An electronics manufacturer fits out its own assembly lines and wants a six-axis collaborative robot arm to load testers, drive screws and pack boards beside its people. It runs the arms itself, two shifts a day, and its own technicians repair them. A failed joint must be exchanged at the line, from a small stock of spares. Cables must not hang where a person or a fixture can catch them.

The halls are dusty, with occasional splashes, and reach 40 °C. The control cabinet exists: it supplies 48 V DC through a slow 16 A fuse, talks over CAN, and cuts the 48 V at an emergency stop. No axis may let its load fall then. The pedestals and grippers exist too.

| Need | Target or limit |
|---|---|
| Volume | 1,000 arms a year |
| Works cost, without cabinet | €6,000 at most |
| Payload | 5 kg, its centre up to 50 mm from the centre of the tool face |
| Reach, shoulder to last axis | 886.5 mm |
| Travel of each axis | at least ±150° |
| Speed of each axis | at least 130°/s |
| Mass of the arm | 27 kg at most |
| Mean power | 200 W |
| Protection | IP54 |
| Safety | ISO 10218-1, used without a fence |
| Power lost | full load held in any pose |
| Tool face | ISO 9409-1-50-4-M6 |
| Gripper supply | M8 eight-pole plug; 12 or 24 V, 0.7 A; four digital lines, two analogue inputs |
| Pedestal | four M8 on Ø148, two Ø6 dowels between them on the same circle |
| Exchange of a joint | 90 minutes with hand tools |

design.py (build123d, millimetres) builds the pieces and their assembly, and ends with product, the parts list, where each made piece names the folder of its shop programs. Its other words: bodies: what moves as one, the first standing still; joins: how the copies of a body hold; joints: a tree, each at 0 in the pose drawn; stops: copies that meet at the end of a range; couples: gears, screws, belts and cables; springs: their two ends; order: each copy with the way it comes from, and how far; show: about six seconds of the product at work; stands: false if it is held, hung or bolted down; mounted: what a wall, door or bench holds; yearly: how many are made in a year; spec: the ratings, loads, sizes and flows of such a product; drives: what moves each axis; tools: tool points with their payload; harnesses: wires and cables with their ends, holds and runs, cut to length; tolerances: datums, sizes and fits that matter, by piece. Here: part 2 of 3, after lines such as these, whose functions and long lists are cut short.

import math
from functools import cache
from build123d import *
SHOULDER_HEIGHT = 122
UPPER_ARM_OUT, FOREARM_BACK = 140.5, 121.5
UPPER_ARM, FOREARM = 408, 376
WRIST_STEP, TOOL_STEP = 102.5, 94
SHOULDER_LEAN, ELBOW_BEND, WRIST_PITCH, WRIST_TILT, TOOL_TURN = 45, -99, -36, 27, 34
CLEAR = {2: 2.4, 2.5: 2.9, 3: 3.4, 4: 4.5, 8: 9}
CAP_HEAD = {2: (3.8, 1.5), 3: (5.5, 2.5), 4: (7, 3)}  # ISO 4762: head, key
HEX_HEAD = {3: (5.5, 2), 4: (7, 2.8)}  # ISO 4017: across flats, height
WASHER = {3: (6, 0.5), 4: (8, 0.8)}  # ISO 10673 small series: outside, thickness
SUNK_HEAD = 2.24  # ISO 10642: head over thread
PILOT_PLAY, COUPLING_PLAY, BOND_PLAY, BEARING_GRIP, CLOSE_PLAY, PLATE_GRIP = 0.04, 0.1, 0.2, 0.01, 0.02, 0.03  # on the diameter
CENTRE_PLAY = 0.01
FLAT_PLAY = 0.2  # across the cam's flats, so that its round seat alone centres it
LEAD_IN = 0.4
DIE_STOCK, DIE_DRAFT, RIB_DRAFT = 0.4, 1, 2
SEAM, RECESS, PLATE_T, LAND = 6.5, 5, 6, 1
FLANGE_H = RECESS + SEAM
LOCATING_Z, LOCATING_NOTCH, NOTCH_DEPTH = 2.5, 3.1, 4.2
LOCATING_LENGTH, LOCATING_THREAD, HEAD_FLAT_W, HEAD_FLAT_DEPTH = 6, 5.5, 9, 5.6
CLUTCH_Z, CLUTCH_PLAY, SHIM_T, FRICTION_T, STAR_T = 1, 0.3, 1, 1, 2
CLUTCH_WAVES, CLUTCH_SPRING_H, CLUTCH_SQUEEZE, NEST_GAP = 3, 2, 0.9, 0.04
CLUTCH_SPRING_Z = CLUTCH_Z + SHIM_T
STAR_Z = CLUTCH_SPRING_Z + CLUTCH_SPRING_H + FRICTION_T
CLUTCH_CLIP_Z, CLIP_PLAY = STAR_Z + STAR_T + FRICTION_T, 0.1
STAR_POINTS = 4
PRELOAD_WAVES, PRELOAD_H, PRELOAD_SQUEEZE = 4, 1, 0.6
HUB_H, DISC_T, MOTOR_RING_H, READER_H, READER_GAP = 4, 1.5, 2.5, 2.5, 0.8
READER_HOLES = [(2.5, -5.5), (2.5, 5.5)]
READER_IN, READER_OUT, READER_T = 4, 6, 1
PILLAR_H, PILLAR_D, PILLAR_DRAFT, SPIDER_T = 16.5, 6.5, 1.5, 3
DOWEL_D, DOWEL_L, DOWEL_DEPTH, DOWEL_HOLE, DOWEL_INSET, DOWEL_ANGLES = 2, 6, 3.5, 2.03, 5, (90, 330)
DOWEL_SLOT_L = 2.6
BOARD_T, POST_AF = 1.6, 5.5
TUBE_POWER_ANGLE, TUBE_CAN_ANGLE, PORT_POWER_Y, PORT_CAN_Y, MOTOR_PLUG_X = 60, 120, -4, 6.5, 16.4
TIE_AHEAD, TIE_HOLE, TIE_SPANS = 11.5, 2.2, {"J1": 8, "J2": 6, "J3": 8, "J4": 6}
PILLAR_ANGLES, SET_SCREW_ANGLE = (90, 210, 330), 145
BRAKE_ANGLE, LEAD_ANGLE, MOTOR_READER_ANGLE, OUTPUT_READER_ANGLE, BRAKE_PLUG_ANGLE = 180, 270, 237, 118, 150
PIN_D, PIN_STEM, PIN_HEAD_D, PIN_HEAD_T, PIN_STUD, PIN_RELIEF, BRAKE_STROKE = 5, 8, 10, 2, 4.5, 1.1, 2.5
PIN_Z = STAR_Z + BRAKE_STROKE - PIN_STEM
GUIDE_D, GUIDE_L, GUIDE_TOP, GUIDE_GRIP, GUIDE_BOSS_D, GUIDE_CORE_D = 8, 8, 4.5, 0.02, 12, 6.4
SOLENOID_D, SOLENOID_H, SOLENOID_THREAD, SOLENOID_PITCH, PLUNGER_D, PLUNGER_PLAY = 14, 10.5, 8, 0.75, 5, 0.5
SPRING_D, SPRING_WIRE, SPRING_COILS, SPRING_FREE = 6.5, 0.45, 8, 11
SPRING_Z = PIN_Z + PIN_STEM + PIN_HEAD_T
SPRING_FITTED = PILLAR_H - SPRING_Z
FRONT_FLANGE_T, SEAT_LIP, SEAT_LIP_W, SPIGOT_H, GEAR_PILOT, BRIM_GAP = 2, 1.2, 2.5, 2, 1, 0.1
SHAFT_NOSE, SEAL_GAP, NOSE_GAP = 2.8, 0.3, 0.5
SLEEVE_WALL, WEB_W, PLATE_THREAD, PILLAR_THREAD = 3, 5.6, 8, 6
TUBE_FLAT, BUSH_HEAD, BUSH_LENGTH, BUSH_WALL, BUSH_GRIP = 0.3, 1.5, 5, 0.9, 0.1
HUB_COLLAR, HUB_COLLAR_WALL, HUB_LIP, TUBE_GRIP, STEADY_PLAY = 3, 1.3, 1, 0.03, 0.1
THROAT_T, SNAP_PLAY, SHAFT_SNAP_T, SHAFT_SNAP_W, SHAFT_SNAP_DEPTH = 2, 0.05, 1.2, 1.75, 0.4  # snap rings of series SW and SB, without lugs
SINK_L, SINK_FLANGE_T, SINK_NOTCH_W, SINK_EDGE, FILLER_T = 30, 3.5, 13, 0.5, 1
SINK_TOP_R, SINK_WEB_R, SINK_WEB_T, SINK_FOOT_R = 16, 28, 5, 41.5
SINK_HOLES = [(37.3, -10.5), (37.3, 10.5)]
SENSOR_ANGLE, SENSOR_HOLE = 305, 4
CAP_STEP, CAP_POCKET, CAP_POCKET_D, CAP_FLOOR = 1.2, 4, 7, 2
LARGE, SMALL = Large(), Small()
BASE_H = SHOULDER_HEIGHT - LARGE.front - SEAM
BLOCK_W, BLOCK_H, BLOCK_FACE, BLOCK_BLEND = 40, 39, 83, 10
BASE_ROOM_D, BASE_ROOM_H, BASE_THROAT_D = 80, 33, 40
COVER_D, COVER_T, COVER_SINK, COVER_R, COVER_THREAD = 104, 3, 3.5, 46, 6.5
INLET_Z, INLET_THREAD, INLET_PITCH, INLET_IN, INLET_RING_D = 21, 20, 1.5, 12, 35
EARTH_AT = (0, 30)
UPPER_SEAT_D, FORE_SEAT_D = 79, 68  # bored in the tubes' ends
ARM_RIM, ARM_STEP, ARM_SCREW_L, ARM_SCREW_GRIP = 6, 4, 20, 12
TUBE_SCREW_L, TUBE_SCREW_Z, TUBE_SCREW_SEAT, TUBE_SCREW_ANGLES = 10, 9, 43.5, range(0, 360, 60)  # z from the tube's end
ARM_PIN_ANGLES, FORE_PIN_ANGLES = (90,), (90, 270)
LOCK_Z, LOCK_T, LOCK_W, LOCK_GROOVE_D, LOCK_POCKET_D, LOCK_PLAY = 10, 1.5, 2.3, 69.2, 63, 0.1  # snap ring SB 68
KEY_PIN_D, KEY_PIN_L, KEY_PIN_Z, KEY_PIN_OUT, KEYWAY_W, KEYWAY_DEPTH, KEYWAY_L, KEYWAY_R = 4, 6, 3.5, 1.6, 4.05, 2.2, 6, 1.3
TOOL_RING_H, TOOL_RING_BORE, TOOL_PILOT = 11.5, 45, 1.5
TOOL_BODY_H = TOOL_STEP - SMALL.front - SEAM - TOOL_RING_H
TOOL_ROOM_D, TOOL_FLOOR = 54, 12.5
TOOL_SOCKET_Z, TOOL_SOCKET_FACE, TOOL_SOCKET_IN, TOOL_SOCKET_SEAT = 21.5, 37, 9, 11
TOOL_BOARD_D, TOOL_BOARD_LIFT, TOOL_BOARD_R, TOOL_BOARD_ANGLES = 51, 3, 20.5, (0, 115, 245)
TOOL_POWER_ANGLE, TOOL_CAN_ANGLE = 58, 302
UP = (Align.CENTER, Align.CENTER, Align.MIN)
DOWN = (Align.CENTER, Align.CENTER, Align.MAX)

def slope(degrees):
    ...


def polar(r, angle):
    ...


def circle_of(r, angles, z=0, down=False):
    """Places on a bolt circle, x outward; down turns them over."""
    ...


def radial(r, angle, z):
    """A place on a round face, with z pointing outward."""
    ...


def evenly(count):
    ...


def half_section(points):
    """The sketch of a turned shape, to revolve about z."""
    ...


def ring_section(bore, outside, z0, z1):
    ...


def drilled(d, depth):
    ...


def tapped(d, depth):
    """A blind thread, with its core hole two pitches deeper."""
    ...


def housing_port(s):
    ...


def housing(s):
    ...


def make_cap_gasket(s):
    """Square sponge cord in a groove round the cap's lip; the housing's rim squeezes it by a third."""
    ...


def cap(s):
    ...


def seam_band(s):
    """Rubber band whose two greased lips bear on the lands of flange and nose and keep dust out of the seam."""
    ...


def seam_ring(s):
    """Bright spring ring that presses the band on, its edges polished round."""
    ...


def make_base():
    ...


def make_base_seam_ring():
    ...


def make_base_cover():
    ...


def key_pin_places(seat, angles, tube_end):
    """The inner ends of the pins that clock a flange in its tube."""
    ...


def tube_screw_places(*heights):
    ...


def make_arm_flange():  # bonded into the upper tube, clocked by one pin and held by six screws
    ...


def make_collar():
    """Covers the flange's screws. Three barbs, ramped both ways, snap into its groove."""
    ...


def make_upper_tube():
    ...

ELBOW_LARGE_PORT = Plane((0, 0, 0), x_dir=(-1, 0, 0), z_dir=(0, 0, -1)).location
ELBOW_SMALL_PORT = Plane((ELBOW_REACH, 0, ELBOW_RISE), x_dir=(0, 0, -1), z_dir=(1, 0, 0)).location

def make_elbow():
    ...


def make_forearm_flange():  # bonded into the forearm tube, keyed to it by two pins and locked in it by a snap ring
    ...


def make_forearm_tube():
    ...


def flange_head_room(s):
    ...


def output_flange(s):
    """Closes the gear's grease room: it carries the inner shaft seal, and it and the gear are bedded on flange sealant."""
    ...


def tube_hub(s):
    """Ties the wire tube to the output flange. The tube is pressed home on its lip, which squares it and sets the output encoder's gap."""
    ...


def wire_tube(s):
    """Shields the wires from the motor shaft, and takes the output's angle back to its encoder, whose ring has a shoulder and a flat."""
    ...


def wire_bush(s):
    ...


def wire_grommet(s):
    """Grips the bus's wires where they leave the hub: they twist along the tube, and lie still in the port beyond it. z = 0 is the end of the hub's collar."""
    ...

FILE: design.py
def shaft_stations(s):
    """The shoulders along the motor shaft: cam, front bearing, rotor, rear bearing, brake, encoder ring."""
    return [z - s.shaft_z for z in (s.cam_z + s.cam_l, s.front_bearing_z + s.bearing_w, s.stack_z, s.rear_bearing_z, s.deck + CLUTCH_Z, s.motor_ring_z)]


def clip_grooves(s):
    """DIN 471, before the wave generator and behind the brake's clutch, whose spring holds the clip against the far flank."""
    cam, flank, width = s.cam_z - s.shaft_z, s.deck + CLUTCH_CLIP_Z + s.clip_t - s.shaft_z, s.clip_t + CLIP_PLAY
    return (cam - width, cam), (flank - width, flank)


def shaft_snap_groove(s):
    """Before the front bearing's inner ring."""
    face = s.front_bearing_z - s.shaft_z
    return face - SHAFT_SNAP_T - SNAP_PLAY, face


def motor_shaft_outline(s, stock=0):
    """With stock on the ground seats. Ramps lead the two seals' lips onto their journals."""
    cam_end, front, rotor, rear, brake, ring = shaft_stations(s)
    bore, end, tail, abut, body = s.shaft_bore / 2, (s.end_d - CLOSE_PLAY) / 2, (s.journal_d - CLOSE_PLAY) / 2, s.bearing_ring / 2 - 0.2, (s.rotor_bore - PILOT_PLAY) / 2
    nose, cam, seat = (r + stock for r in (s.journal_d / 2, (s.end_d + BEARING_GRIP) / 2, (s.bearing_bore + BEARING_GRIP) / 2))
    return [(bore, 0), (s.journal_d / 2 - LEAD_IN, 0), (nose, 0.8 + 2 * stock), (nose, SHAFT_NOSE), (cam, SHAFT_NOSE, 0.2 + stock),
            (cam, cam_end - 2 * stock), (end + 0.3, cam_end), (seat, cam_end + 0.6 + 3 * stock), (seat, front), (abut, front), (abut, rotor - 1.5),
            (body + 1.5, rotor - 1.5), (body + 1.5, rotor), (body, rotor), (body, rear - 2), (abut, rear - 1), (abut, rear), (seat, rear),
            (seat, brake, 0.1 + stock), (end, brake), (end, ring, 0.2), (tail, ring), (tail, s.shaft_l, 0.3), (bore, s.shaft_l)]


def motor_shaft(s):
    cam_end, *_, brake, _ = shaft_stations(s)
    with BuildPart() as part:
        revolve(half_section(motor_shaft_outline(s)), Axis.Z)
        for groove in clip_grooves(s):
            revolve(ring_section(s.clip_groove, s.end_d + 2, *groove), Axis.Z, mode=Mode.SUBTRACT)
        revolve(ring_section(s.shaft_groove, s.bearing_bore + 2, *shaft_snap_groove(s)), Axis.Z, mode=Mode.SUBTRACT)
        with Locations(circle_of(s.flats / 2, (90, 270))):  # two flats only keep the wave generator from slipping, which is pressed on to run true without lash
            Box(3, s.end_d, cam_end, align=(Align.MIN, Align.CENTER, Align.MIN), mode=Mode.SUBTRACT)
        with Locations(circle_of(s.flats / 2, (90, 270), s.shaft_l)):  # and two drive the brake's friction plates
            Box(3, s.end_d, s.shaft_l - brake, align=(Align.MIN, Align.CENTER, Align.MAX), mode=Mode.SUBTRACT)
    return part.part


def front_plate_outline(s):
    """z = 0 is the housing's shoulder; the plate stays just clear of the gear's brim."""
    seal, seat, throat, boss = s.seal_d / 2, (s.bearing_d - BEARING_GRIP) / 2, s.bearing_d / 2 - 2, s.bearing_d / 2 + 3
    spigot, rim, nose, floor = (s.stator_d + PLATE_GRIP) / 2, s.winding_d / 2 + 0.3, s.seal_z - s.shoulder, -s.bearing_reach
    stop, disc = s.stack_z - s.shoulder, FRONT_FLANGE_T + 1.5
    return [(throat, floor - THROAT_T), (seal, floor - THROAT_T), (seal, nose, LEAD_IN), (boss, nose, LEAD_IN), (boss, BRIM_GAP), (s.front_plate_d / 2, BRIM_GAP),
            (s.front_plate_d / 2, FRONT_FLANGE_T), (spigot, FRONT_FLANGE_T), (spigot, stop, 0.3), (rim, stop), (rim, disc),
            (seat, disc, LEAD_IN), (seat, floor), (throat, floor)]


def bore_snap_groove(s):
    """Behind the front bearing's outer ring."""
    face = s.bearing_w - s.bearing_reach
    return face, face + s.bore_snap_t + SNAP_PLAY


def front_plate(s):
    """Holds the shaft seal and stops the stator. Its bearing takes the wave generator's thrust both ways: each ring lies between a shoulder and a snap ring."""
    with BuildPart() as part:
        revolve(half_section(front_plate_outline(s)), Axis.Z)
        revolve(ring_section(s.bearing_d - 2, s.bore_groove, *bore_snap_groove(s)), Axis.Z, mode=Mode.SUBTRACT)
    return part.part


def rear_boss_z(s):
    return s.rear_bearing_z - s.sleeve_top


@cache
def rear_plate_casting(s):
    """z = 0 is the face that lies on the stator sleeve. Pillars carry the encoder plate, pads the cap's posts, a boss the brake pin's guide."""
    r, spigot, seat, low, lip = s.rear_d / 2, s.stator_d / 2 + DIE_STOCK, s.bearing_d / 2, rear_boss_z(s), s.rear_t - SEAT_LIP - DIE_STOCK
    with BuildPart() as casting:
        with BuildSketch(Plane.XY.offset(-DIE_STOCK)):
            Circle(r)
            with Locations((s.stator_d / 2 + 2, 0)):  # way for the bus wires
                Rectangle(r, s.rear_d, align=(Align.MIN, Align.CENTER), mode=Mode.SUBTRACT)
        extrude(amount=s.rear_t + DIE_STOCK, taper=3)
        revolve(half_section([(spigot - 2.2, -SPIGOT_H), (spigot, -SPIGOT_H), (spigot + 0.2, 0), (spigot - 2.4, 0)]), Axis.Z)
        with Locations((0, 0, low)):
            Cone(seat + 2.3, seat + 2.6, -low, align=UP)
        fillet(casting.edges().filter_by(GeomType.CIRCLE).filter_by_position(Axis.Z, -DIE_STOCK - 0.1, 0).sort_by(SortBy.RADIUS)[0], 1)
        guide = Pos(*polar(s.brake_r, BRAKE_ANGLE))
        boss, core, lean = GUIDE_BOSS_D / 2, GUIDE_CORE_D / 2, slope(PILLAR_DRAFT)
        revolve(guide * half_section([(0, -SPIGOT_H), (boss - 0.7, -SPIGOT_H), (boss - 0.5, 0), (boss, s.rear_t), (boss - lean * GUIDE_TOP, s.rear_t + GUIDE_TOP),
                                      (0, s.rear_t + GUIDE_TOP)]), Axis.Z.located(guide))
        revolve(guide * half_section([(0, -SPIGOT_H), (core + lean * (s.rear_t + SPIGOT_H), -SPIGOT_H), (core, s.rear_t), (core + lean * GUIDE_TOP, s.rear_t + GUIDE_TOP),
                                      (0, s.rear_t + GUIDE_TOP)]), Axis.Z.located(guide), mode=Mode.SUBTRACT)
        revolve(half_section([(0, low), (seat - DIE_STOCK, low), (seat - 2 * DIE_STOCK, lip), (seat - SEAT_LIP_W, lip), (seat - SEAT_LIP_W - 0.2, s.rear_t), (0, s.rear_t)]),
                Axis.Z, mode=Mode.SUBTRACT)
        with BuildSketch(Plane.XY.offset(s.rear_t)):  # window for the motor leads
            with Locations(circle_of(s.lead_r + 1.5, [LEAD_ANGLE])):
                RectangleRounded(9, 12, 3)
        extrude(amount=-s.rear_t - SPIGOT_H, taper=-4, mode=Mode.SUBTRACT)
        with Locations(circle_of(s.sensor_r, [SENSOR_ANGLE], s.rear_t)):  # and a hole for its thermistor's
            Cone(SENSOR_HOLE / 2 + 0.4, SENSOR_HOLE / 2, s.rear_t + DIE_STOCK, align=DOWN, mode=Mode.SUBTRACT)
        with Locations(circle_of(s.post_r, s.post_angles, s.rear_t)):
            Cone(PILLAR_D / 2, PILLAR_D / 2 - lean * s.pad_h, s.pad_h, align=UP)
        with BuildSketch(Plane.XY.offset(s.rear_t)):
            with Locations(circle_of(s.pillar_r, [a for a in PILLAR_ANGLES if a not in DOWEL_ANGLES])):
                Circle(PILLAR_D / 2)
            with Locations(circle_of(s.pillar_r - DOWEL_INSET / 2, DOWEL_ANGLES)):
                SlotCenterToCenter(DOWEL_INSET, PILLAR_D)
        extrude(amount=PILLAR_H + DIE_STOCK, taper=PILLAR_DRAFT)
    return casting.part


def rear_plate_seats(s):
    """The spigot and the bearing's seat, each from its mouth."""
    spigot, seat, low = (s.stator_d + PLATE_GRIP) / 2, (s.bearing_d + CENTRE_PLAY) / 2, rear_boss_z(s)
    return ([(spigot - LEAD_IN, -SPIGOT_H), (spigot, LEAD_IN - SPIGOT_H), (spigot, 0)],
            [(seat + LEAD_IN, low), (seat, low + LEAD_IN), (seat, low + s.bearing_w + PRELOAD_H)])


def rear_plate(s):
    (spigot, seat), top = rear_plate_seats(s), s.rear_t + PILLAR_H
    with BuildPart() as part:
        add(rear_plate_casting(s))
        revolve(half_section([*spigot, (s.rear_d, 0), (s.rear_d, -SPIGOT_H)]), Axis.Z, mode=Mode.SUBTRACT)
        revolve(half_section([(0, seat[0][1]), *seat, (0, seat[-1][1])]), Axis.Z, mode=Mode.SUBTRACT)
        with Locations(circle_of(s.boss_r, s.boss_angles, s.rear_t)):
            drilled(CLEAR[3], s.rear_t)
        with Locations(circle_of(s.post_r, s.post_angles, s.rear_t + s.pad_h)):
            drilled(3, s.rear_t + s.pad_h)
        split(bisect_by=Plane.XY.offset(top), keep=Keep.BOTTOM)
        with Locations(circle_of(s.pillar_r, PILLAR_ANGLES, top)):
            tapped(3, PILLAR_THREAD)
        with Locations(circle_of(s.dowel_r, DOWEL_ANGLES, top)):
            drilled(DOWEL_D, DOWEL_DEPTH)
            drilled(DOWEL_D - 0.2, DOWEL_DEPTH + 1)
        with Locations(circle_of(s.brake_r, [BRAKE_ANGLE], s.rear_t + GUIDE_TOP)):
            drilled(GUIDE_D, GUIDE_L)
        if s is LARGE:
            with Locations(sink_screw_places(s.rear_t)):
                drilled(3, s.rear_t + DIE_STOCK)
    return part.part


SINK_H = LARGE.board_z - FILLER_T - LARGE.deck


def sink_screw_places(z):
    return [Rot(0, 0, LEAD_ANGLE) * Pos(*hole, z) for hole in SINK_HOLES]


def heat_bridge_corners():
    """x counts from the joint's axis, z from the rear plate."""
    back, under = SINK_WEB_R + SINK_WEB_T, SINK_H - SINK_FLANGE_T
    return [(SINK_WEB_R, 0), (SINK_FOOT_R, 0), (SINK_FOOT_R, SINK_FLANGE_T), (back, SINK_FLANGE_T), (back, SINK_H), (SINK_TOP_R, SINK_H), (SINK_TOP_R, under), (SINK_WEB_R, under)]


def heat_bridge_notch():
    """For the motor leads."""
    with BuildSketch() as sketch:
        with Locations((SINK_WEB_R + SINK_WEB_T + SINK_EDGE, 0)):
            RectangleRounded(SINK_NOTCH_W, SINK_NOTCH_W, 3.5, align=(Align.MIN, Align.CENTER))
    return sketch.sketch


def make_heat_bridge():
    """Leads the heat of a large board's transistors and shunts to the rear plate, on which it is bedded in paste: 3.5 K/W with vias and gap filler."""
    with BuildPart() as part:
        with BuildSketch(Plane.XZ) as profile:
            Polygon(*heat_bridge_corners(), align=None)
            fillet(profile.vertices(), SINK_EDGE)
        extrude(amount=SINK_L / 2, both=True)
        extrude(heat_bridge_notch(), SINK_FLANGE_T, mode=Mode.SUBTRACT)
        with Locations([(*hole, SINK_FLANGE_T) for hole in SINK_HOLES]):
            drilled(CLEAR[3], SINK_FLANGE_T)
    return part.part


def flatted_bore(s, play=0):
    with BuildSketch() as sketch:
        Circle((s.end_d + play) / 2)
        Rectangle(s.end_d + 2, s.flats + max(play, FLAT_PLAY), mode=Mode.INTERSECT)
    return sketch.sketch


def star_outline(s):
    with BuildSketch() as sketch:
        Circle(s.star_root)
        with Locations(circle_of(0, evenly(STAR_POINTS))):
            Rectangle(s.star_r, s.point_w, align=(Align.MIN, Align.CENTER))
        fillet([v for v in sketch.vertices() if abs(v.Y) > 0.1], 1)
        Circle((s.end_d + CLUTCH_PLAY) / 2, mode=Mode.SUBTRACT)
    return sketch.sketch


def brake_star(s):  # slips between two friction plates if the pin drops at speed
    with BuildPart() as part:
        extrude(star_outline(s), STAR_T)
    return part.part


def friction_plate_outline(s):
    with BuildSketch() as sketch:
        Circle(s.clutch_d / 2)
        add(flatted_bore(s, CLUTCH_PLAY), mode=Mode.SUBTRACT)
    return sketch.sketch


def friction_plate(s):  # on the shaft's flats
    with BuildPart() as part:
        extrude(friction_plate_outline(s), FRICTION_T)
    return part.part


def brake_pin_outline(grinding_stock=0):
    stem, head = (PIN_D - PILOT_PLAY) / 2 + grinding_stock, PIN_STEM + PIN_HEAD_T
    return [(0, 0), (stem, 0, 0.5), (stem, PIN_STEM), (PIN_HEAD_D / 2, PIN_STEM), (PIN_HEAD_D / 2, head),
            (1.15, head), (1.15, head + PIN_RELIEF), (1.5, head + PIN_RELIEF), (1.5, head + PIN_STUD, LEAD_IN), (0, head + PIN_STUD)]


def make_brake_pin():
    """Its square-edged head stops the star just above the guide that its stem runs in. The plunger on its stud only lifts it."""
    with BuildPart() as part:
        revolve(half_section(brake_pin_outline()), Axis.Z)
    return part.part


def make_brake_spring():  # drives the pin between the star's points when the power goes
    """Its coils are drawn as a tube"""
    with BuildPart() as part:
        revolve(ring_section(SPRING_D - 2 * SPRING_WIRE, SPRING_D, 0, SPRING_FITTED), Axis.Z)
    return part.part


def reader_places(s):
    """On the encoder plate: the motor's reader hangs under it, the output's stands on it."""
    return circle_of(s.motor_disc_r, [MOTOR_READER_ANGLE], down=True) + circle_of(s.output_disc_r, [OUTPUT_READER_ANGLE], SPIDER_T)


def reader_screw_places(s):
    return [place * Pos(*hole, READER_T) for place in reader_places(s) for hole in READER_HOLES]


def encoder_plate_outline(s):
    with BuildSketch() as sketch:
        Circle(s.spider_r)
        with Locations(circle_of(s.pillar_r / 2, PILLAR_ANGLES)):
            SlotCenterToCenter(s.pillar_r, 9)
        with Locations(circle_of(s.brake_r / 2, [BRAKE_ANGLE])):
            SlotCenterToCenter(s.brake_r, SOLENOID_D + 1)
    return sketch.sketch


def dowel_slot(s):
    """The second dowel lies in a slot that points at the first: it clocks the plate whatever their distance."""
    first, second = (Vector(polar(s.dowel_r, angle)) for angle in DOWEL_ANGLES)
    with BuildSketch(Plane(second, x_dir=first - second, z_dir=(0, 0, 1))) as sketch:
        SlotOverall(DOWEL_SLOT_L, DOWEL_HOLE)
    return sketch.sketch


def encoder_plate(s):  # carries both readers, the solenoid and the wire tube's steady bush
    with BuildPart() as part:
        extrude(encoder_plate_outline(s), SPIDER_T)
        Hole(s.tube_d / 2 + 1)
        with Locations(circle_of(s.pillar_r, PILLAR_ANGLES)):
            Hole(CLEAR[3] / 2)
        with Locations(polar(s.dowel_r, DOWEL_ANGLES[0])):
            Hole(DOWEL_HOLE / 2)
        extrude(dowel_slot(s), SPIDER_T, mode=Mode.SUBTRACT)
        with Locations(circle_of(s.brake_r, [BRAKE_ANGLE])):
            Hole(SOLENOID_THREAD / 2)
        with Locations(reader_screw_places(s)):
            Hole(1)
    return part.part


def board_sockets(s):
    """Where the connectors stand on a drive board, and which way they face. Those under it, J5 to J9, are at its rim."""
    r, tube = s.board_d / 2, s.tube_d / 2
    inward = lambda radius, angle: (polar(radius, angle), angle + 180)
    outward = lambda radius, angle: (polar(radius, angle), angle)
    return {"J1": inward(2 * tube + 10, TUBE_POWER_ANGLE), "J2": inward(tube + 16, TUBE_CAN_ANGLE),
            "J3": ((r - 16 - tube, PORT_POWER_Y), 0), "J4": ((r - 21, PORT_CAN_Y), 0),
            "J5": ((MOTOR_PLUG_X, -s.plug_r - 1), 180) if s is LARGE else outward(s.plug_r, LEAD_ANGLE),
            "J6": outward(s.socket_r, MOTOR_READER_ANGLE), "J7": outward(s.socket_r, OUTPUT_READER_ANGLE), "J8": outward(r - 10, BRAKE_PLUG_ANGLE),
            "J9": outward(s.socket_r, s.sensor_plug_angle)}


TOOL_SOCKETS = {"J1": (polar(19, TOOL_POWER_ANGLE), TOOL_POWER_ANGLE + 180), "J2": (polar(19, TOOL_CAN_ANGLE), TOOL_CAN_ANGLE - 180), "J3": ((-6, 0), 180)}


def tie_places(sockets):
    """Before the bus's terminals and plugs, with x along their wires."""
    bus = ("J1", "J2") if sockets is TOOL_SOCKETS else TIE_SPANS
    return {ref: Pos(*sockets[ref][0]) * Rot(0, 0, sockets[ref][1]) * Pos(TIE_AHEAD, 0) for ref in bus}


def tie_holes(sockets):
    return [place * Pos(0, side * TIE_SPANS[ref] / 2) for ref, place in tie_places(sockets).items() for side in (-1, 1)]


def drive_board_outline(s):
    """Round, with holes for the wire tube and four cable ties, and notches for the cap's posts and the port's wires."""
    with BuildSketch() as sketch:
        Circle(s.board_d / 2)
        Circle(s.tube_d / 2 + 1, mode=Mode.SUBTRACT)
        with Locations(circle_of(s.post_r + 4, s.post_angles)):
            SlotCenterToCenter(8, POST_AF + 2, mode=Mode.SUBTRACT)
        with Locations((s.board_d / 2, 0)):
            RectangleRounded(14, 20, 3, mode=Mode.SUBTRACT)
        with Locations(tie_holes(board_sockets(s))):
            Circle(TIE_HOLE / 2, mode=Mode.SUBTRACT)
    return sketch.sketch


def drive_board(s):
    with BuildPart() as part:
        extrude(drive_board_outline(s), BOARD_T)
        with Locations(circle_of(s.pillar_r, PILLAR_ANGLES)):
            Hole(1.6)
    return part.part


def tool_board_outline():
    with BuildSketch() as sketch:
        Circle(TOOL_BOARD_D / 2)
        with Locations(tie_holes(TOOL_SOCKETS)):
            Circle(TIE_HOLE / 2, mode=Mode.SUBTRACT)
    return sketch.sketch


def make_tool_board():
    with BuildPart() as part:
        extrude(tool_board_outline(), BOARD_T)
        with Locations(circle_of(TOOL_BOARD_R, TOOL_BOARD_ANGLES)):
            Hole(1.1)
    return part.part


# ---- The two sizes of each module piece
def make_large_housing():
    return housing(LARGE)


def make_small_housing():
    return housing(SMALL)


def make_large_cap():
    return cap(LARGE)


def make_small_cap():
    return cap(SMALL)


def make_large_seam_band():
    return seam_band(LARGE)


def make_small_seam_band():
    return seam_band(SMALL)


def make_large_seam_ring():
    return seam_ring(LARGE)


def make_small_seam_ring():
    return seam_ring(SMALL)


def make_large_output_flange():
    return output_flange(LARGE)


def make_small_output_flange():
    return output_flange(SMALL)


def make_large_tube_hub():
    return tube_hub(LARGE)


def make_small_tube_hub():
    return tube_hub(SMALL)


def make_large_wire_tube():
    return wire_tube(LARGE)


def make_small_wire_tube():
    return wire_tube(SMALL)


def make_large_wire_bush():
    return wire_bush(LARGE)


def make_small_wire_bush():
    return wire_bush(SMALL)


def make_large_wire_grommet():
    return wire_grommet(LARGE)


def make_small_wire_grommet():
    return wire_grommet(SMALL)


def make_large_motor_shaft():
    return motor_shaft(LARGE)


def make_small_motor_shaft():
    return motor_shaft(SMALL)


def make_large_front_plate():
    return front_plate(LARGE)


def make_small_front_plate():
    return front_plate(SMALL)


def make_large_rear_plate():
    return rear_plate(LARGE)


def make_small_rear_plate():
    return rear_plate(SMALL)


def make_large_brake_star():
    return brake_star(LARGE)


def make_small_brake_star():
    return brake_star(SMALL)


def make_large_friction_plate():
    return friction_plate(LARGE)


def make_small_friction_plate():
    return friction_plate(SMALL)


def make_large_encoder_plate():
    return encoder_plate(LARGE)


def make_small_encoder_plate():
    return encoder_plate(SMALL)


def make_large_drive_board():
    return drive_board(LARGE)


def make_small_drive_board():
    return drive_board(SMALL)


# ---- Bought pieces; teeth, rollers, balls, magnets and windings are left out
def roller_track(s, play):
    """The vee between the crossed roller bearing's rings."""
    r, middle = s.spline_d / 2 + 1.5 + play, (s.spline_w + s.gear_l - s.brim_t) / 2
    return [(r, middle - 3), (r + 3, middle), (r, middle + 3)]


def make_circular_spline(s):
    with BuildPart() as part:
        revolve(half_section([(s.pilot_d / 2, 0, LEAD_IN), (s.spline_d / 2, 0), (s.spline_d / 2, s.spline_w), (s.flex_d / 2 + 0.1, s.spline_w),
                              (s.flex_d / 2 + 0.1, GEAR_PILOT + 0.2), (s.pilot_d / 2, GEAR_PILOT + 0.2)]), Axis.Z)
        with Locations(circle_of(s.flange_r, s.flange_angles)):
            Hole(s.bolt / 2)
    return part.part


def make_roller_inner_ring(s):
    track, bore, end = roller_track(s, 0), s.flex_d / 2 + 1, s.gear_l - s.brim_t - 1
    with BuildPart() as part:
        revolve(half_section([(bore, s.spline_w), (track[0][0], s.spline_w), *track, (track[0][0], end), (bore, end)]), Axis.Z)
    return part.part


def make_roller_outer_ring(s):
    track, end = roller_track(s, 0.04), s.gear_l - s.brim_t
    with BuildPart() as part:
        revolve(half_section([(track[0][0], s.race_z), (s.gear_d / 2, s.race_z, LEAD_IN), (s.gear_d / 2, end), (track[0][0], end), *track[::-1]]), Axis.Z)
        with Locations(circle_of(s.gear_r, evenly(s.gear_screws))):
            Hole(CLEAR[s.bolt] / 2)
    return part.part


def make_flexspline(s):
    r, brim, under = s.flex_d / 2, s.spline_d / 2, s.gear_l - s.brim_t
    with BuildPart() as part:
        revolve(half_section([(r - 0.5, GEAR_PILOT + 0.5), (r, GEAR_PILOT + 0.5), (r, under), (s.gear_d / 2, under), (s.gear_d / 2, s.gear_l, LEAD_IN),
                              (brim, s.gear_l), (brim, under + 0.5), (r - 0.5, under + 0.5)]), Axis.Z)
        with Locations(circle_of(s.gear_r, evenly(s.gear_screws))):
            Hole(CLEAR[s.bolt] / 2)
    return part.part


def make_wave_generator(s):
    """Cam with its flexible bearing, drawn round"""
    with BuildPart() as part:
        Cylinder(s.flex_d / 2 - 0.55, s.spline_w - 1, align=UP)
        Cylinder(s.end_d / 2 + 3, s.cam_l, align=UP)
        extrude(flatted_bore(s), s.cam_l, mode=Mode.SUBTRACT)
    return part.part


def make_stator(s):
    bore, iron, winding = s.stator_bore / 2, (s.stator_d - PILOT_PLAY) / 2, s.winding_d / 2
    with BuildPart() as part:
        revolve(half_section([(bore, 0), (bore + 1, 0), (bore + 1, -s.end_turn, 1), (winding, -s.end_turn, 1), (winding, 0), (iron, 0), (iron, s.stack), (winding, s.stack),
                              (winding, s.stack + s.end_turn, 0.5), (bore + 1, s.stack + s.end_turn, 1), (bore + 1, s.stack), (bore, s.stack)]), Axis.Z)
    return part.part


def make_ring(bore, outside, width, edge=0):
    """Rotors, bearing rings, washers and spacers."""
    with BuildPart() as part:
        revolve(ring_section(bore, outside, 0, width), Axis.Z)
        if edge:
            chamfer(part.edges().filter_by(GeomType.CIRCLE), edge)
    return part.part


def make_wave_spring(bore, outside, thickness, waves, height, squeeze, turns=1):
    """Coiled from flat wire, each turn nested in the last. It stands at its free height, so half of its squeeze lies in each seat; z = 0 is the lower one."""
    pitch = thickness + NEST_GAP
    swing = (height + squeeze - thickness - pitch * (turns - 1)) / 2
    with BuildPart() as part:
        for phase in range(0, 360 * waves * turns, 30):
            turn, along = divmod(phase + 180, 360 * waves)
            rise = pitch * max(0, turn - 1 + min(1, along / 180))  # it climbs onto the turn before over half a wave
            with BuildSketch(Plane.XZ.rotated((0, 0, phase / waves))):
                with Locations((bore / 2, rise + swing - polar(swing, phase)[0] - squeeze / 2)):
                    Rectangle((outside - bore) / 2, thickness, align=Align.MIN)
        loft()
    return part.part


def make_clutch_spring(s):
    return make_wave_spring(s.end_d + CLUTCH_PLAY, s.clutch_d, s.wave_t, CLUTCH_WAVES, CLUTCH_SPRING_H, CLUTCH_SQUEEZE, s.wave_turns)


def make_preload_washer(s):
    """Presses on the rear bearing's outer ring, which is free to slide."""
    return make_wave_spring(s.bearing_d - 2 * SEAT_LIP_W, s.bearing_d - 0.4, s.preload_t, PRELOAD_WAVES, PRELOAD_H, PRELOAD_SQUEEZE)


def make_steady_bush(s):
    """Flanged plain bush; the motor shaft's end under its flange keeps it from dropping out."""
    bore, outside, flange = (s.tube_d + STEADY_PLAY) / 2, s.tube_d / 2 + 1.03, s.tube_d / 2 + 3
    with BuildPart() as part:
        revolve(half_section([(bore, -1, LEAD_IN), (flange, -1), (flange, 0), (outside, 0), (outside, SPIDER_T, LEAD_IN), (bore, SPIDER_T)]), Axis.Z)
    return part.part


def make_shaft_seal(shaft, outside, width):
    """z = 0 is its open side, which faces the grease."""
    lip, r = shaft / 2, outside / 2
    with BuildPart() as part:
        revolve(half_section([(lip, 0.5), (lip + 1.1, 0.5), (lip + 1.5, width - 1), (r - 1, width - 1), (r - 1, 0), (r, 0), (r, width, LEAD_IN),
                              (lip + 0.8, width), (lip, 1.2)]), Axis.Z)
    return part.part


@cache
def make_dowel(d, length):
    with BuildPart() as part:
        Cylinder(d / 2, length, align=UP)
        chamfer(part.edges().filter_by(GeomType.CIRCLE), d / 10)
    return part.part


def make_circlip(s):
    with BuildPart() as part:
        with BuildSketch():
            Circle(s.end_d / 2 + 2.2)
            Circle(s.clip_groove / 2, mode=Mode.SUBTRACT)
            Rectangle(2, s.end_d, align=(Align.CENTER, Align.MIN), mode=Mode.SUBTRACT)
        extrude(amount=s.clip_t)
    return part.part


def make_snap_ring(bore, width, thickness):
    """Of even section, without lugs; its gap lets it close by its groove's depth."""
    with BuildPart() as part:
        revolve(ring_section(bore, bore + 2 * width, 0, thickness), Axis.Z, 345)
    return part.part


def make_gap_filler():
    with BuildPart() as part:
        with Locations((SINK_TOP_R + 0.5, 0)):
            Box(SINK_WEB_R + SINK_WEB_T - SINK_TOP_R - 1, SINK_L, FILLER_T, align=(Align.MIN, Align.CENTER, Align.MIN))
    return part.part


def make_encoder_ring(bore, r):
    """Magnetic ring on a hub with one M3 set screw."""
    with BuildPart() as part:
        revolve(half_section([(bore / 2, 0), (bore / 2 + 3, 0), (bore / 2 + 3, HUB_H), (r, HUB_H), (r, HUB_H + DISC_T), (bore / 2, HUB_H + DISC_T)]), Axis.Z)
        with Locations(radial(bore / 2 + 3, 0, HUB_H / 2)):
            drilled(3, 4)
    return part.part


def make_encoder_reader():
    with BuildPart() as part:
        with Locations((-READER_IN, 0, 0)):
            Box(READER_IN + READER_OUT, 15, READER_T, align=(Align.MIN, Align.CENTER, Align.MIN))
            Box(READER_IN + READER_OUT, 6, READER_H, align=(Align.MIN, Align.CENTER, Align.MIN))
        with Locations(READER_HOLES):
            Hole(1.1)
    return part.part


PLUNGER_HEAD_D, PLUNGER_HEAD_H, PLUNGER_TOP = 7, 3, 8  # inside the solenoid


def make_solenoid():
    """z = 0 is the shoulder above its threaded nose."""
    bore, head, floor = (PLUNGER_D + PLUNGER_PLAY) / 2, (PLUNGER_HEAD_D + PLUNGER_PLAY) / 2, PLUNGER_TOP - PLUNGER_HEAD_H - BRAKE_STROKE
    with BuildPart() as part:
        revolve(half_section([(bore, -SPIDER_T), (SOLENOID_THREAD / 2, -SPIDER_T), (SOLENOID_THREAD / 2, 0), (SOLENOID_D / 2, 0), (SOLENOID_D / 2, SOLENOID_H, 0.5),
                              (0, SOLENOID_H), (0, PLUNGER_TOP), (head, PLUNGER_TOP), (head, floor), (bore, floor)]), Axis.Z)
    return part.part

def make_plunger():
    with BuildPart() as part:
        with Locations((0, 0, PLUNGER_TOP)):
            Cylinder(PLUNGER_HEAD_D / 2, PLUNGER_HEAD_H, align=DOWN)
            Cylinder(PLUNGER_D / 2, PLUNGER_TOP + SPIDER_T + SPRING_FITTED, align=DOWN)
        with Locations(circle_of(0, [0], -SPIDER_T - SPRING_FITTED, down=True)):
            drilled(3, PIN_STUD + 1.5)
    return part.part


BOARD_POST_STUD, CAP_POST_STUD, POST_THREAD = 8, 6, 8


def make_post(length, stud):
    """Hexagon spacer, M3 male and female."""
    with BuildPart() as part:
        with BuildSketch():
            RegularPolygon(POST_AF / 2, 6, major_radius=False, rotation=30)
        extrude(amount=length)
        Cylinder(1.5, stud, align=DOWN)
        with Locations((0, 0, length)):
            drilled(3, POST_THREAD)
    return part.part


def key_socket(across, z):
    with BuildSketch(Plane.XY.offset(z)) as sketch:
        RegularPolygon(across / 2, 6, major_radius=False)
    return sketch.sketch


@cache
def make_cap_screw(d, length):
    head, key = CAP_HEAD[d]
    with BuildPart() as part:
        revolve(half_section([(0, -length), (d / 2, -length, 0.12 * d), (d / 2, 0), (head / 2, 0), (head / 2, d, 0.1 * d), (0, d)]), Axis.Z)
        extrude(key_socket(key, d), -0.55 * d, mode=Mode.SUBTRACT)
    return part.part


def make_sunk_screw(d, length):
    head = SUNK_HEAD * d / 2
    with BuildPart() as part:
        revolve(half_section([(0, -length), (d / 2, -length, 0.1 * d), (d / 2, d / 2 - head), (head, 0), (0, 0)]), Axis.Z)
        extrude(key_socket(0.65 * d, 0), -0.44 * d, mode=Mode.SUBTRACT)
    return part.part


def make_coupling_screw(d, length):
    """Hexagon head screw with a captive washer, which passes the keyhole with it and bridges the slot."""
    (across, height), (washer, under) = HEX_HEAD[d], WASHER[d]
    with BuildPart() as part:
        extrude(key_socket(across, under), height)
        revolve(half_section([(0, -length), (d / 2, -length, 0.12 * d), (d / 2, 0), (washer / 2, 0), (washer / 2, under), (0, under)]), Axis.Z)
    return part.part


def make_set_screw():
    with BuildPart() as part:
        revolve(half_section([(0, -3), (1.5, -3, 0.36), (1.5, 0), (0, 0)]), Axis.Z)
        extrude(key_socket(1.5, 0), -1.2, mode=Mode.SUBTRACT)
    return part.part


def make_base_socket():
    """Round metal connector for the cabinet's cable, with its fluted locking ring."""
    r = INLET_RING_D / 2
    with BuildPart() as part:
        revolve(half_section([(0, -INLET_IN), (INLET_THREAD / 2, -INLET_IN, 1), (INLET_THREAD / 2, 0), (12.5, 0), (12.5, 6), (r, 6, 1.5), (r, 15, 1.5),
                              (11, 15), (11, 18, 0.5), (9, 18), (9, 8), (0, 8)]), Axis.Z)
        with Locations(circle_of(r + 0.8, evenly(18), 6)):
            Cylinder(1.5, 9, align=UP, mode=Mode.SUBTRACT)
        with Locations(circle_of(5, evenly(5), 8)):
            Cylinder(0.8, 8, align=UP)
    return part.part


def make_tool_socket():
    with BuildPart() as part:
        revolve(half_section([(0, -TOOL_SOCKET_IN), (4, -TOOL_SOCKET_IN, LEAD_IN), (4, 0), (5, 0), (5, 2), (4, 2), (4, 9, LEAD_IN), (2.8, 9), (2.8, 3), (0, 3)]), Axis.Z)
    return part.part


def make_socket_cap():
    with BuildPart() as part:
        revolve(half_section([(4, 0), (5.3, 0, LEAD_IN), (5.3, 10, 0.6), (0, 10), (0, 8), (4, 8)]), Axis.Z)
        with Locations(circle_of(5.5, evenly(20))):
            Box(0.7, 0.7, 10, rotation=(0, 0, 45), align=UP, mode=Mode.SUBTRACT)
        for z in (2, 3.5, 5, 6.5, 8):  # the knurl's crossing grooves
            revolve(half_section([(5.05, z), (5.55, z - 0.5), (5.55, z + 0.5)]), Axis.Z, mode=Mode.SUBTRACT)
    return part.part


# ---- Where the axes lie
X, Y, Z = Vector(1, 0, 0), Vector(0, 1, 0), Vector(0, 0, 1)


def frame(origin, x_dir, z_dir):
    return Plane(origin, x_dir=x_dir, z_dir=z_dir).location


def leaning(angle):
    return Z.rotate(Axis.Y, -angle)


def point(place, x=0, y=0, z=0):
    return list((place * Pos(x, y, z)).position)


def way(place, x=0, y=0, z=0):
    return list((place * Pos(x, y, z)).position - place.position)


def lift(z):
    return Pos(0, 0, z)


OVER = Rot(180, 0, 0)
UPPER_WAY = leaning(SHOULDER_LEAN)
FORE_WAY = leaning(SHOULDER_LEAN + ELBOW_BEND)
WRIST_WAY = leaning(SHOULDER_LEAN + ELBOW_BEND + WRIST_PITCH)
TOOL_WAY = (-Y).rotate(Axis((0, 0, 0), WRIST_WAY), WRIST_TILT)
J1_AT = Z * SHOULDER_HEIGHT
J2_AT = J1_AT - Y * UPPER_ARM_OUT
J3_AT = J2_AT + UPPER_WAY * UPPER_ARM
J4_AT = J3_AT + Y * FOREARM_BACK + FORE_WAY * FOREARM
J5_AT = J4_AT - Y * WRIST_STEP
J6_AT = J5_AT + WRIST_WAY * WRIST_STEP
FRAMES = [frame(J1_AT, -Y, Z), frame(J2_AT, UPPER_WAY, -Y), frame(J3_AT, -UPPER_WAY, -Y),
          frame(J4_AT, -FORE_WAY, Y), frame(J5_AT, Y, -WRIST_WAY), frame(J6_AT, -WRIST_WAY, -TOOL_WAY)]
SIZES = [LARGE] * 3 + [SMALL] * 3
PORTS = [place * housing_port(s) for place, s in zip(FRAMES, SIZES)]
BASE_PORT = lift(BASE_H) * Rot(0, 0, 90)
INLET = radial(BLOCK_FACE, 180, INLET_Z)
ELBOW = frame(J3_AT + Y * (LARGE.front + SEAM), FORE_WAY, Y)
TOOL_PORT = FRAMES[5] * lift(-SMALL.front - SEAM) * Rot(0, 0, TOOL_TURN - 90)
TOOL_FACE = TOOL_PORT * lift(-TOOL_RING_H - TOOL_BODY_H)
TOOL_BOARD = TOOL_FACE * lift(TOOL_FLOOR + TOOL_BOARD_LIFT)
TOOL_SOCKET = TOOL_FACE * radial(TOOL_SOCKET_FACE, 180, TOOL_SOCKET_Z)
DRIVEN_PORTS = [BASE_PORT, PORTS[0], ELBOW * ELBOW_LARGE_PORT, PORTS[4], PORTS[5], TOOL_PORT]  # what each output flange sits in
ARM_PORTS = [PORTS[1], PORTS[2]]
FORE_PORTS = [ELBOW * ELBOW_SMALL_PORT, PORTS[3]]
SEAMS = {LARGE: DRIVEN_PORTS[:3], SMALL: DRIVEN_PORTS[3:] + FORE_PORTS}
EARTH_LUG_T, EARTH_WASHER_T = 0.8, 0.5


def housed(s, part, *places):
    """Copies in the three housings of one size."""
    return [module * place * part for module, size in zip(FRAMES, SIZES) if size is s for place in places or [Location()]]


def on_output(s, part, *places):
    """Copies that turn with the three output flanges of one size; z = 0 is the flange's face."""
    return [port * lift(-RECESS) * place * part for port in SEAMS[s][:3] for place in places or [Location()]]


def in_seams(s, part, *places):
    return [port * place * part for port in SEAMS[s] for place in places]


if __name__ == "__main__":
    assembly = Compound(children=[
        Location() * make_base(),  # Base-1
        lift(COVER_SINK) * OVER * make_base_cover(),  # Base cover-1
        *[place * make_sunk_screw(3, 8) for place in circle_of(COVER_R, evenly(4), COVER_SINK - COVER_T, down=True)],  # Cover screw
        INLET * make_base_socket(),  # Base socket-1
        Pos(*EARTH_AT, BASE_ROOM_H - EARTH_LUG_T) * OVER * make_ring(4.3, 8, EARTH_WASHER_T),  # Earth washer-1
        Pos(*EARTH_AT, BASE_ROOM_H - EARTH_LUG_T - EARTH_WASHER_T) * OVER * make_cap_screw(4, 8),  # Earth screw-1
        BASE_PORT * lift(SEAM / 2) * make_base_seam_ring(),  # Base seam ring-1
        *housed(LARGE, make_large_housing()),  # Large housing
        *housed(LARGE, make_large_cap()),  # Large cap
        *housed(LARGE, make_cap_gasket(LARGE)),  # Large cap gasket
        *housed(LARGE, make_cap_screw(3, 8), *circle_of(LARGE.post_r, LARGE.post_angles, LARGE.top - CAP_POCKET)),  # Large cap screw
        *housed(LARGE, make_post(LARGE.post_l, CAP_POST_STUD), *circle_of(LARGE.post_r, LARGE.post_angles, LARGE.deck + LARGE.pad_h)),  # Large cap post
        *housed(LARGE, make_flexspline(LARGE), lift(-LARGE.front)),  # Large flexspline
        *housed(LARGE, make_roller_outer_ring(LARGE), lift(-LARGE.front)),  # Large crossed roller outer ring
        *on_output(LARGE, make_roller_inner_ring(LARGE), lift(FLANGE_H)),  # Large crossed roller inner ring
        *on_output(LARGE, make_circular_spline(LARGE), lift(FLANGE_H)),  # Large circular spline
        *housed(LARGE, make_wave_generator(LARGE), lift(LARGE.cam_z)),  # Large wave generator
        *housed(LARGE, make_circlip(LARGE), lift(LARGE.cam_z - LARGE.clip_t), lift(LARGE.deck + CLUTCH_CLIP_Z)),  # Large circlip
        *housed(LARGE, make_cap_screw(LARGE.bolt, LARGE.gear_screw_l), *circle_of(LARGE.gear_r, evenly(LARGE.gear_screws), LARGE.race_z - LARGE.front, down=True)),  # Large gear screw
        *on_output(LARGE, make_large_output_flange()),  # Large output flange
        *on_output(LARGE, make_cap_screw(LARGE.bolt, LARGE.flange_screw_l), *circle_of(LARGE.flange_r, LARGE.flange_angles, flange_head_room(LARGE), down=True)),  # Large flange screw
        *on_output(LARGE, make_large_tube_hub()),  # Large tube hub
        *on_output(LARGE, make_sunk_screw(LARGE.hub_screw, LARGE.hub_screw_l), *circle_of(LARGE.hub_r, evenly(6), down=True)),  # Large hub screw
        *housed(LARGE, make_large_wire_tube(), Rot(0, 0, SET_SCREW_ANGLE) * lift(LARGE.tube_z)),  # Large wire tube
        *housed(LARGE, make_large_wire_bush(), lift(LARGE.tube_z + LARGE.tube_l) * OVER),  # Large wire bush
        *on_output(LARGE, make_large_wire_grommet(), lift(-HUB_COLLAR)),  # Large wire grommet
        *housed(LARGE, make_large_front_plate(), lift(LARGE.shoulder)),  # Large front plate
        *housed(LARGE, make_shaft_seal(LARGE.bearing_bore + BEARING_GRIP, LARGE.seal_d, LARGE.seal_w), lift(LARGE.seal_z)),  # Large shaft seal
        *on_output(LARGE, make_shaft_seal(LARGE.journal_d, LARGE.inner_seal_d, LARGE.inner_seal_w), lift(LARGE.flange_floor) * OVER),  # Large inner seal
        *housed(LARGE, make_ring(LARGE.bearing_bore, LARGE.bearing_ring, LARGE.bearing_w, 0.3), lift(LARGE.front_bearing_z), lift(LARGE.rear_bearing_z)),  # Large bearing inner ring
        *housed(LARGE, make_ring(LARGE.bearing_ring + 0.4, LARGE.bearing_d, LARGE.bearing_w, 0.3), lift(LARGE.front_bearing_z), lift(LARGE.rear_bearing_z)),  # Large bearing outer ring
        *housed(LARGE, make_snap_ring(LARGE.shaft_groove, SHAFT_SNAP_W, SHAFT_SNAP_T), lift(LARGE.front_bearing_z - SHAFT_SNAP_T)),  # Large shaft snap ring
        *housed(LARGE, make_snap_ring(LARGE.bore_groove - 2 * LARGE.bore_snap_w, LARGE.bore_snap_w, LARGE.bore_snap_t), lift(LARGE.front_bearing_z + LARGE.bearing_w)),  # Large bore snap ring
        *housed(LARGE, make_preload_washer(LARGE), lift(LARGE.rear_bearing_z + LARGE.bearing_w)),  # Large preload washer
        *housed(LARGE, make_stator(LARGE), lift(LARGE.stack_z)),  # Large stator
        *housed(LARGE, make_ring(LARGE.rotor_bore, LARGE.stator_bore - 1, LARGE.stack, LEAD_IN), lift(LARGE.stack_z)),  # Large rotor
        *housed(LARGE, make_large_motor_shaft(), lift(LARGE.shaft_z)),  # Large motor shaft
        *housed(LARGE, make_large_rear_plate(), lift(LARGE.sleeve_top)),  # Large rear plate
        *housed(LARGE, make_cap_screw(3, 10), *circle_of(LARGE.boss_r, LARGE.boss_angles, LARGE.deck)),  # Plate screw
        *housed(LARGE, make_large_friction_plate(), lift(LARGE.deck + STAR_Z - FRICTION_T), lift(LARGE.deck + STAR_Z + STAR_T)),  # Large friction plate
        *housed(LARGE, make_large_brake_star(), lift(LARGE.deck + STAR_Z)),  # Large brake star
        *housed(LARGE, make_ring(LARGE.end_d + 0.1, LARGE.shim_d, SHIM_T), lift(LARGE.deck + CLUTCH_Z)),  # Large clutch shim
        *housed(LARGE, make_clutch_spring(LARGE), lift(LARGE.deck + CLUTCH_SPRING_Z)),  # Large wave washer
        *housed(LARGE, make_ring(LARGE.journal_d, 2 * LARGE.motor_disc_r, MOTOR_RING_H), lift(LARGE.motor_ring_z)),  # Large motor encoder ring
        *housed(LARGE, make_encoder_ring(LARGE.ring_seat_d, LARGE.output_disc_r), Rot(0, 0, SET_SCREW_ANGLE) * lift(LARGE.output_ring_z + DISC_T + HUB_H) * OVER),  # Large output encoder ring
        *housed(LARGE, make_set_screw(), radial(LARGE.ring_seat_d / 2 - TUBE_FLAT + 3, SET_SCREW_ANGLE, LARGE.output_ring_z + DISC_T + HUB_H / 2)),  # Output ring screw
        *housed(LARGE, make_dowel(DOWEL_D, DOWEL_L), *circle_of(LARGE.dowel_r, DOWEL_ANGLES, LARGE.spider_z - DOWEL_DEPTH)),  # Plate dowel
        *housed(LARGE, make_large_encoder_plate(), lift(LARGE.spider_z)),  # Large encoder plate
        *housed(LARGE, make_steady_bush(LARGE), lift(LARGE.spider_z)),  # Large steady bush
        *housed(LARGE, make_encoder_reader(), lift(LARGE.spider_z) * reader_places(LARGE)[0]),  # Motor encoder reader
        *housed(LARGE, make_encoder_reader(), lift(LARGE.spider_z) * reader_places(LARGE)[1]),  # Output encoder reader
        *housed(LARGE, make_cap_screw(2, 4), *[lift(LARGE.spider_z) * place for place in reader_screw_places(LARGE)]),  # Reader screw
        *housed(LARGE, make_solenoid(), *circle_of(LARGE.brake_r, [BRAKE_ANGLE], LARGE.spider_top)),  # Brake solenoid
        *housed(LARGE, make_plunger(), *circle_of(LARGE.brake_r, [BRAKE_ANGLE], LARGE.spider_top)),  # Brake plunger
        *housed(LARGE, make_brake_spring(), *circle_of(LARGE.brake_r, [BRAKE_ANGLE], LARGE.deck + SPRING_Z)),  # Brake spring
        *housed(LARGE, make_brake_pin(), *circle_of(LARGE.brake_r, [BRAKE_ANGLE], LARGE.deck + PIN_Z)),  # Brake pin
        *housed(LARGE, make_ring(PIN_D, GUIDE_D + GUIDE_GRIP, GUIDE_L, 0.3), *circle_of(LARGE.brake_r, [BRAKE_ANGLE], LARGE.deck + GUIDE_TOP - GUIDE_L)),  # Brake pin guide
        *housed(LARGE, make_post(LARGE.board_post, BOARD_POST_STUD), *circle_of(LARGE.pillar_r, PILLAR_ANGLES, LARGE.spider_top)),  # Large board post
        *housed(LARGE, make_heat_bridge(), *circle_of(0, [LEAD_ANGLE], LARGE.deck)),  # Heat bridge
        *housed(LARGE, make_cap_screw(3, 8), *sink_screw_places(LARGE.deck + SINK_FLANGE_T)),  # Heat bridge screw
        *housed(LARGE, make_gap_filler(), *circle_of(0, [LEAD_ANGLE], LARGE.deck + SINK_H)),  # Thermal gap filler
        *housed(LARGE, make_large_drive_board(), lift(LARGE.board_z)),  # Large drive board
        *housed(LARGE, make_cap_screw(3, 6), *circle_of(LARGE.pillar_r, PILLAR_ANGLES, LARGE.board_z + BOARD_T)),  # Board screw
        *in_seams(LARGE, make_coupling_screw(LARGE.bolt, LARGE.coupling_l), *circle_of(LARGE.coupling_r, LARGE.coupling_angles, PLATE_T - RECESS)),  # Large coupling screw
        *in_seams(LARGE, make_cap_screw(3, LOCATING_LENGTH), radial(LARGE.nose_d / 2, 0, -LOCATING_Z)),  # Large locating screw
        *in_seams(LARGE, make_large_seam_band(), lift(SEAM / 2)),  # Large seam band
        *in_seams(LARGE, make_large_seam_ring(), lift(SEAM / 2) * Rot(0, 0, 180))[1:],  # Large seam ring
        *[port * lift(-RECESS) * make_arm_flange() for port in ARM_PORTS],  # Arm flange
        *[port * place * make_cap_screw(LARGE.bolt, ARM_SCREW_L) for port in ARM_PORTS for place in circle_of(LARGE.coupling_r, LARGE.coupling_angles, ARM_SCREW_GRIP - RECESS)],  # Arm screw
        *[port * radial(LARGE.nose_d / 2, 0, -LOCATING_Z) * make_cap_screw(3, LOCATING_LENGTH) for port in ARM_PORTS],  # Arm locating screw
        *[port * lift(ARM_RIM) * make_collar() for port in ARM_PORTS],  # Collar
        ARM_PORTS[0] * lift(ARM_RIM + ARM_STEP) * make_upper_tube(),  # Upper tube-1
        *[port * place * make_dowel(KEY_PIN_D, KEY_PIN_L) for port in ARM_PORTS for place in key_pin_places(UPPER_SEAT_D, ARM_PIN_ANGLES, ARM_RIM + ARM_STEP)],  # Arm pin
        *[port * place * make_cap_screw(LARGE.bolt, TUBE_SCREW_L) for port in ARM_PORTS for place in tube_screw_places(ARM_RIM + ARM_STEP + TUBE_SCREW_Z)],  # Tube screw
        ELBOW * make_elbow(),  # Elbow-1
        *[port * lift(-RECESS) * make_forearm_flange() for port in FORE_PORTS],  # Forearm flange
        *[port * place * make_dowel(KEY_PIN_D, KEY_PIN_L) for port in FORE_PORTS for place in key_pin_places(FORE_SEAT_D, FORE_PIN_ANGLES, SEAM)],  # Forearm key pin
        *[port * lift(SEAM + LOCK_Z) * make_snap_ring(LOCK_GROOVE_D - 2 * LOCK_W, LOCK_W, LOCK_T) for port in FORE_PORTS],  # Forearm snap ring
        FORE_PORTS[0] * lift(SEAM) * make_forearm_tube(),  # Forearm tube-1
        *housed(SMALL, make_small_housing()),  # Small housing
        *housed(SMALL, make_small_cap()),  # Small cap
        *housed(SMALL, make_cap_gasket(SMALL)),  # Small cap gasket
        *housed(SMALL, make_cap_screw(3, 8), *circle_of(SMALL.post_r, SMALL.post_angles, SMALL.top - CAP_POCKET)),  # Small cap screw
        *housed(SMALL, make_post(SMALL.post_l, CAP_POST_STUD), *circle_of(SMALL.post_r, SMALL.post_angles, SMALL.deck + SMALL.pad_h)),  # Small cap post
        *housed(SMALL, make_flexspline(SMALL), lift(-SMALL.front)),  # Small flexspline
        *housed(SMALL, make_roller_outer_ring(SMALL), lift(-SMALL.front)),  # Small crossed roller outer ring
        *on_output(SMALL, make_roller_inner_ring(SMALL), lift(FLANGE_H)),  # Small crossed roller inner ring
        *on_output(SMALL, make_circular_spline(SMALL), lift(FLANGE_H)),  # Small circular spline
        *housed(SMALL, make_wave_generator(SMALL), lift(SMALL.cam_z)),  # Small wave generator
        *housed(SMALL, make_circlip(SMALL), lift(SMALL.cam_z - SMALL.clip_t), lift(SMALL.deck + CLUTCH_CLIP_Z)),  # Small circlip
        *housed(SMALL, make_cap_screw(SMALL.bolt, SMALL.gear_screw_l), *circle_of(SMALL.gear_r, evenly(SMALL.gear_screws), SMALL.race_z - SMALL.front, down=True)),  # Small gear screw
        *on_output(SMALL, make_small_output_flange()),  # Small output flange
        *on_output(SMALL, make_cap_screw(SMALL.bolt, SMALL.flange_screw_l), *circle_of(SMALL.flange_r, SMALL.flange_angles, flange_head_room(SMALL), down=True)),  # Small flange screw
        *on_output(SMALL, make_small_tube_hub()),  # Small tube hub
        *on_output(SMALL, make_sunk_screw(SMALL.hub_screw, SMALL.hub_screw_l), *circle_of(SMALL.hub_r, evenly(6), down=True)),  # Small hub screw
        *housed(SMALL, make_small_wire_tube(), Rot(0, 0, SET_SCREW_ANGLE) * lift(SMALL.tube_z)),  # Small wire tube
        *housed(SMALL, make_small_wire_bush(), lift(SMALL.tube_z + SMALL.tube_l) * OVER),  # Small wire bush
        *on_output(SMALL, make_small_wire_grommet(), lift(-HUB_COLLAR)),  # Small wire grommet
        *housed(SMALL, make_small_front_plate(), lift(SMALL.shoulder)),  # Small front plate
        *housed(SMALL, make_shaft_seal(SMALL.bearing_bore + BEARING_GRIP, SMALL.seal_d, SMALL.seal_w), lift(SMALL.seal_z)),  # Small shaft seal
        *on_output(SMALL, make_shaft_seal(SMALL.journal_d, SMALL.inner_seal_d, SMALL.inner_seal_w), lift(SMALL.flange_floor) * OVER),  # Small inner seal
        *housed(SMALL, make_ring(SMALL.bearing_bore, SMALL.bearing_ring, SMALL.bearing_w, 0.3), lift(SMALL.front_bearing_z), lift(SMALL.rear_bearing_z)),  # Small bearing inner ring
        *housed(SMALL, make_ring(SMALL.bearing_ring + 0.4, SMALL.bearing_d, SMALL.bearing_w, 0.3), lift(SMALL.front_bearing_z), lift(SMALL.rear_bearing_z)),  # Small bearing outer ring
        *housed(SMALL, make_snap_ring(SMALL.shaft_groove, SHAFT_SNAP_W, SHAFT_SNAP_T), lift(SMALL.front_bearing_z - SHAFT_SNAP_T)),  # Small shaft snap ring
        *housed(SMALL, make_snap_ring(SMALL.bore_groove - 2 * SMALL.bore_snap_w, SMALL.bore_snap_w, SMALL.bore_snap_t), lift(SMALL.front_bearing_z + SMALL.bearing_w)),  # Small bore snap ring
        *housed(SMALL, make_preload_washer(SMALL), lift(SMALL.rear_bearing_z + SMALL.bearing_w)),  # Small preload washer
        *housed(SMALL, make_stator(SMALL), lift(SMALL.stack_z)),  # Small stator
        *housed(SMALL, make_ring(SMALL.rotor_bore, SMALL.stator_bore - 1, SMALL.stack, LEAD_IN), lift(SMALL.stack_z)),  # Small rotor
        *housed(SMALL, make_small_motor_shaft(), lift(SMALL.shaft_z)),  # Small motor shaft
        *housed(SMALL, make_small_rear_plate(), lift(SMALL.sleeve_top)),  # Small rear plate
        *housed(SMALL, make_cap_screw(3, 10), *circle_of(SMALL.boss_r, SMALL.boss_angles, SMALL.deck)),  # Plate screw
        *housed(SMALL, make_small_friction_plate(), lift(SMALL.deck + STAR_Z - FRICTION_T), lift(SMALL.deck + STAR_Z + STAR_T)),  # Small friction plate
        *housed(SMALL, make_small_brake_star(), lift(SMALL.deck + STAR_Z)),  # Small brake star
        *housed(SMALL, make_ring(SMALL.end_d + 0.1, SMALL.shim_d, SHIM_T), lift(SMALL.deck + CLUTCH_Z)),  # Small clutch shim
        *housed(SMALL, make_clutch_spring(SMALL), lift(SMALL.deck + CLUTCH_SPRING_Z)),  # Small wave washer
        *housed(SMALL, make_ring(SMALL.journal_d, 2 * SMALL.motor_disc_r, MOTOR_RING_H), lift(SMALL.motor_ring_z)),  # Small motor encoder ring
        *housed(SMALL, make_encoder_ring(SMALL.ring_seat_d, SMALL.output_disc_r), Rot(0, 0, SET_SCREW_ANGLE) * lift(SMALL.output_ring_z + DISC_T + HUB_H) * OVER),  # Small output encoder ring
        *housed(SMALL, make_set_screw(), radial(SMALL.ring_seat_d / 2 - TUBE_FLAT + 3, SET_SCREW_ANGLE, SMALL.output_ring_z + DISC_T + HUB_H / 2)),  # Output ring screw
        *housed(SMALL, make_dowel(DOWEL_D, DOWEL_L), *circle_of(SMALL.dowel_r, DOWEL_ANGLES, SMALL.spider_z - DOWEL_DEPTH)),  # Plate dowel
        *housed(SMALL, make_small_encoder_plate(), lift(SMALL.spider_z)),  # Small encoder plate
        *housed(SMALL, make_steady_bush(SMALL), lift(SMALL.spider_z)),  # Small steady bush
        *housed(SMALL, make_encoder_reader(), lift(SMALL.spider_z) * reader_places(SMALL)[0]),  # Motor encoder reader
        *housed(SMALL, make_encoder_reader(), lift(SMALL.spider_z) * reader_places(SMALL)[1]),  # Output encoder reader
        *housed(SMALL, make_cap_screw(2, 4), *[lift(SMALL.spider_z) * place for place in reader_screw_places(SMALL)]),  # Reader screw
        *housed(SMALL, make_solenoid(), *circle_of(SMALL.brake_r, [BRAKE_ANGLE], SMALL.spider_top)),  # Brake solenoid
        *housed(SMALL, make_plunger(), *circle_of(SMALL.brake_r, [BRAKE_ANGLE], SMALL.spider_top)),  # Brake plunger
        *housed(SMALL, make_brake_spring(), *circle_of(SMALL.brake_r, [BRAKE_ANGLE], SMALL.deck + SPRING_Z)),  # Brake spring
        *housed(SMALL, make_brake_pin(), *circle_of(SMALL.brake_r, [BRAKE_ANGLE], SMALL.deck + PIN_Z)),  # Brake pin
        *housed(SMALL, make_ring(PIN_D, GUIDE_D + GUIDE_GRIP, GUIDE_L, 0.3), *circle_of(SMALL.brake_r, [BRAKE_ANGLE], SMALL.deck + GUIDE_TOP - GUIDE_L)),  # Brake pin guide
        *housed(SMALL, make_post(SMALL.board_post, BOARD_POST_STUD), *circle_of(SMALL.pillar_r, PILLAR_ANGLES, SMALL.spider_top)),  # Small board post
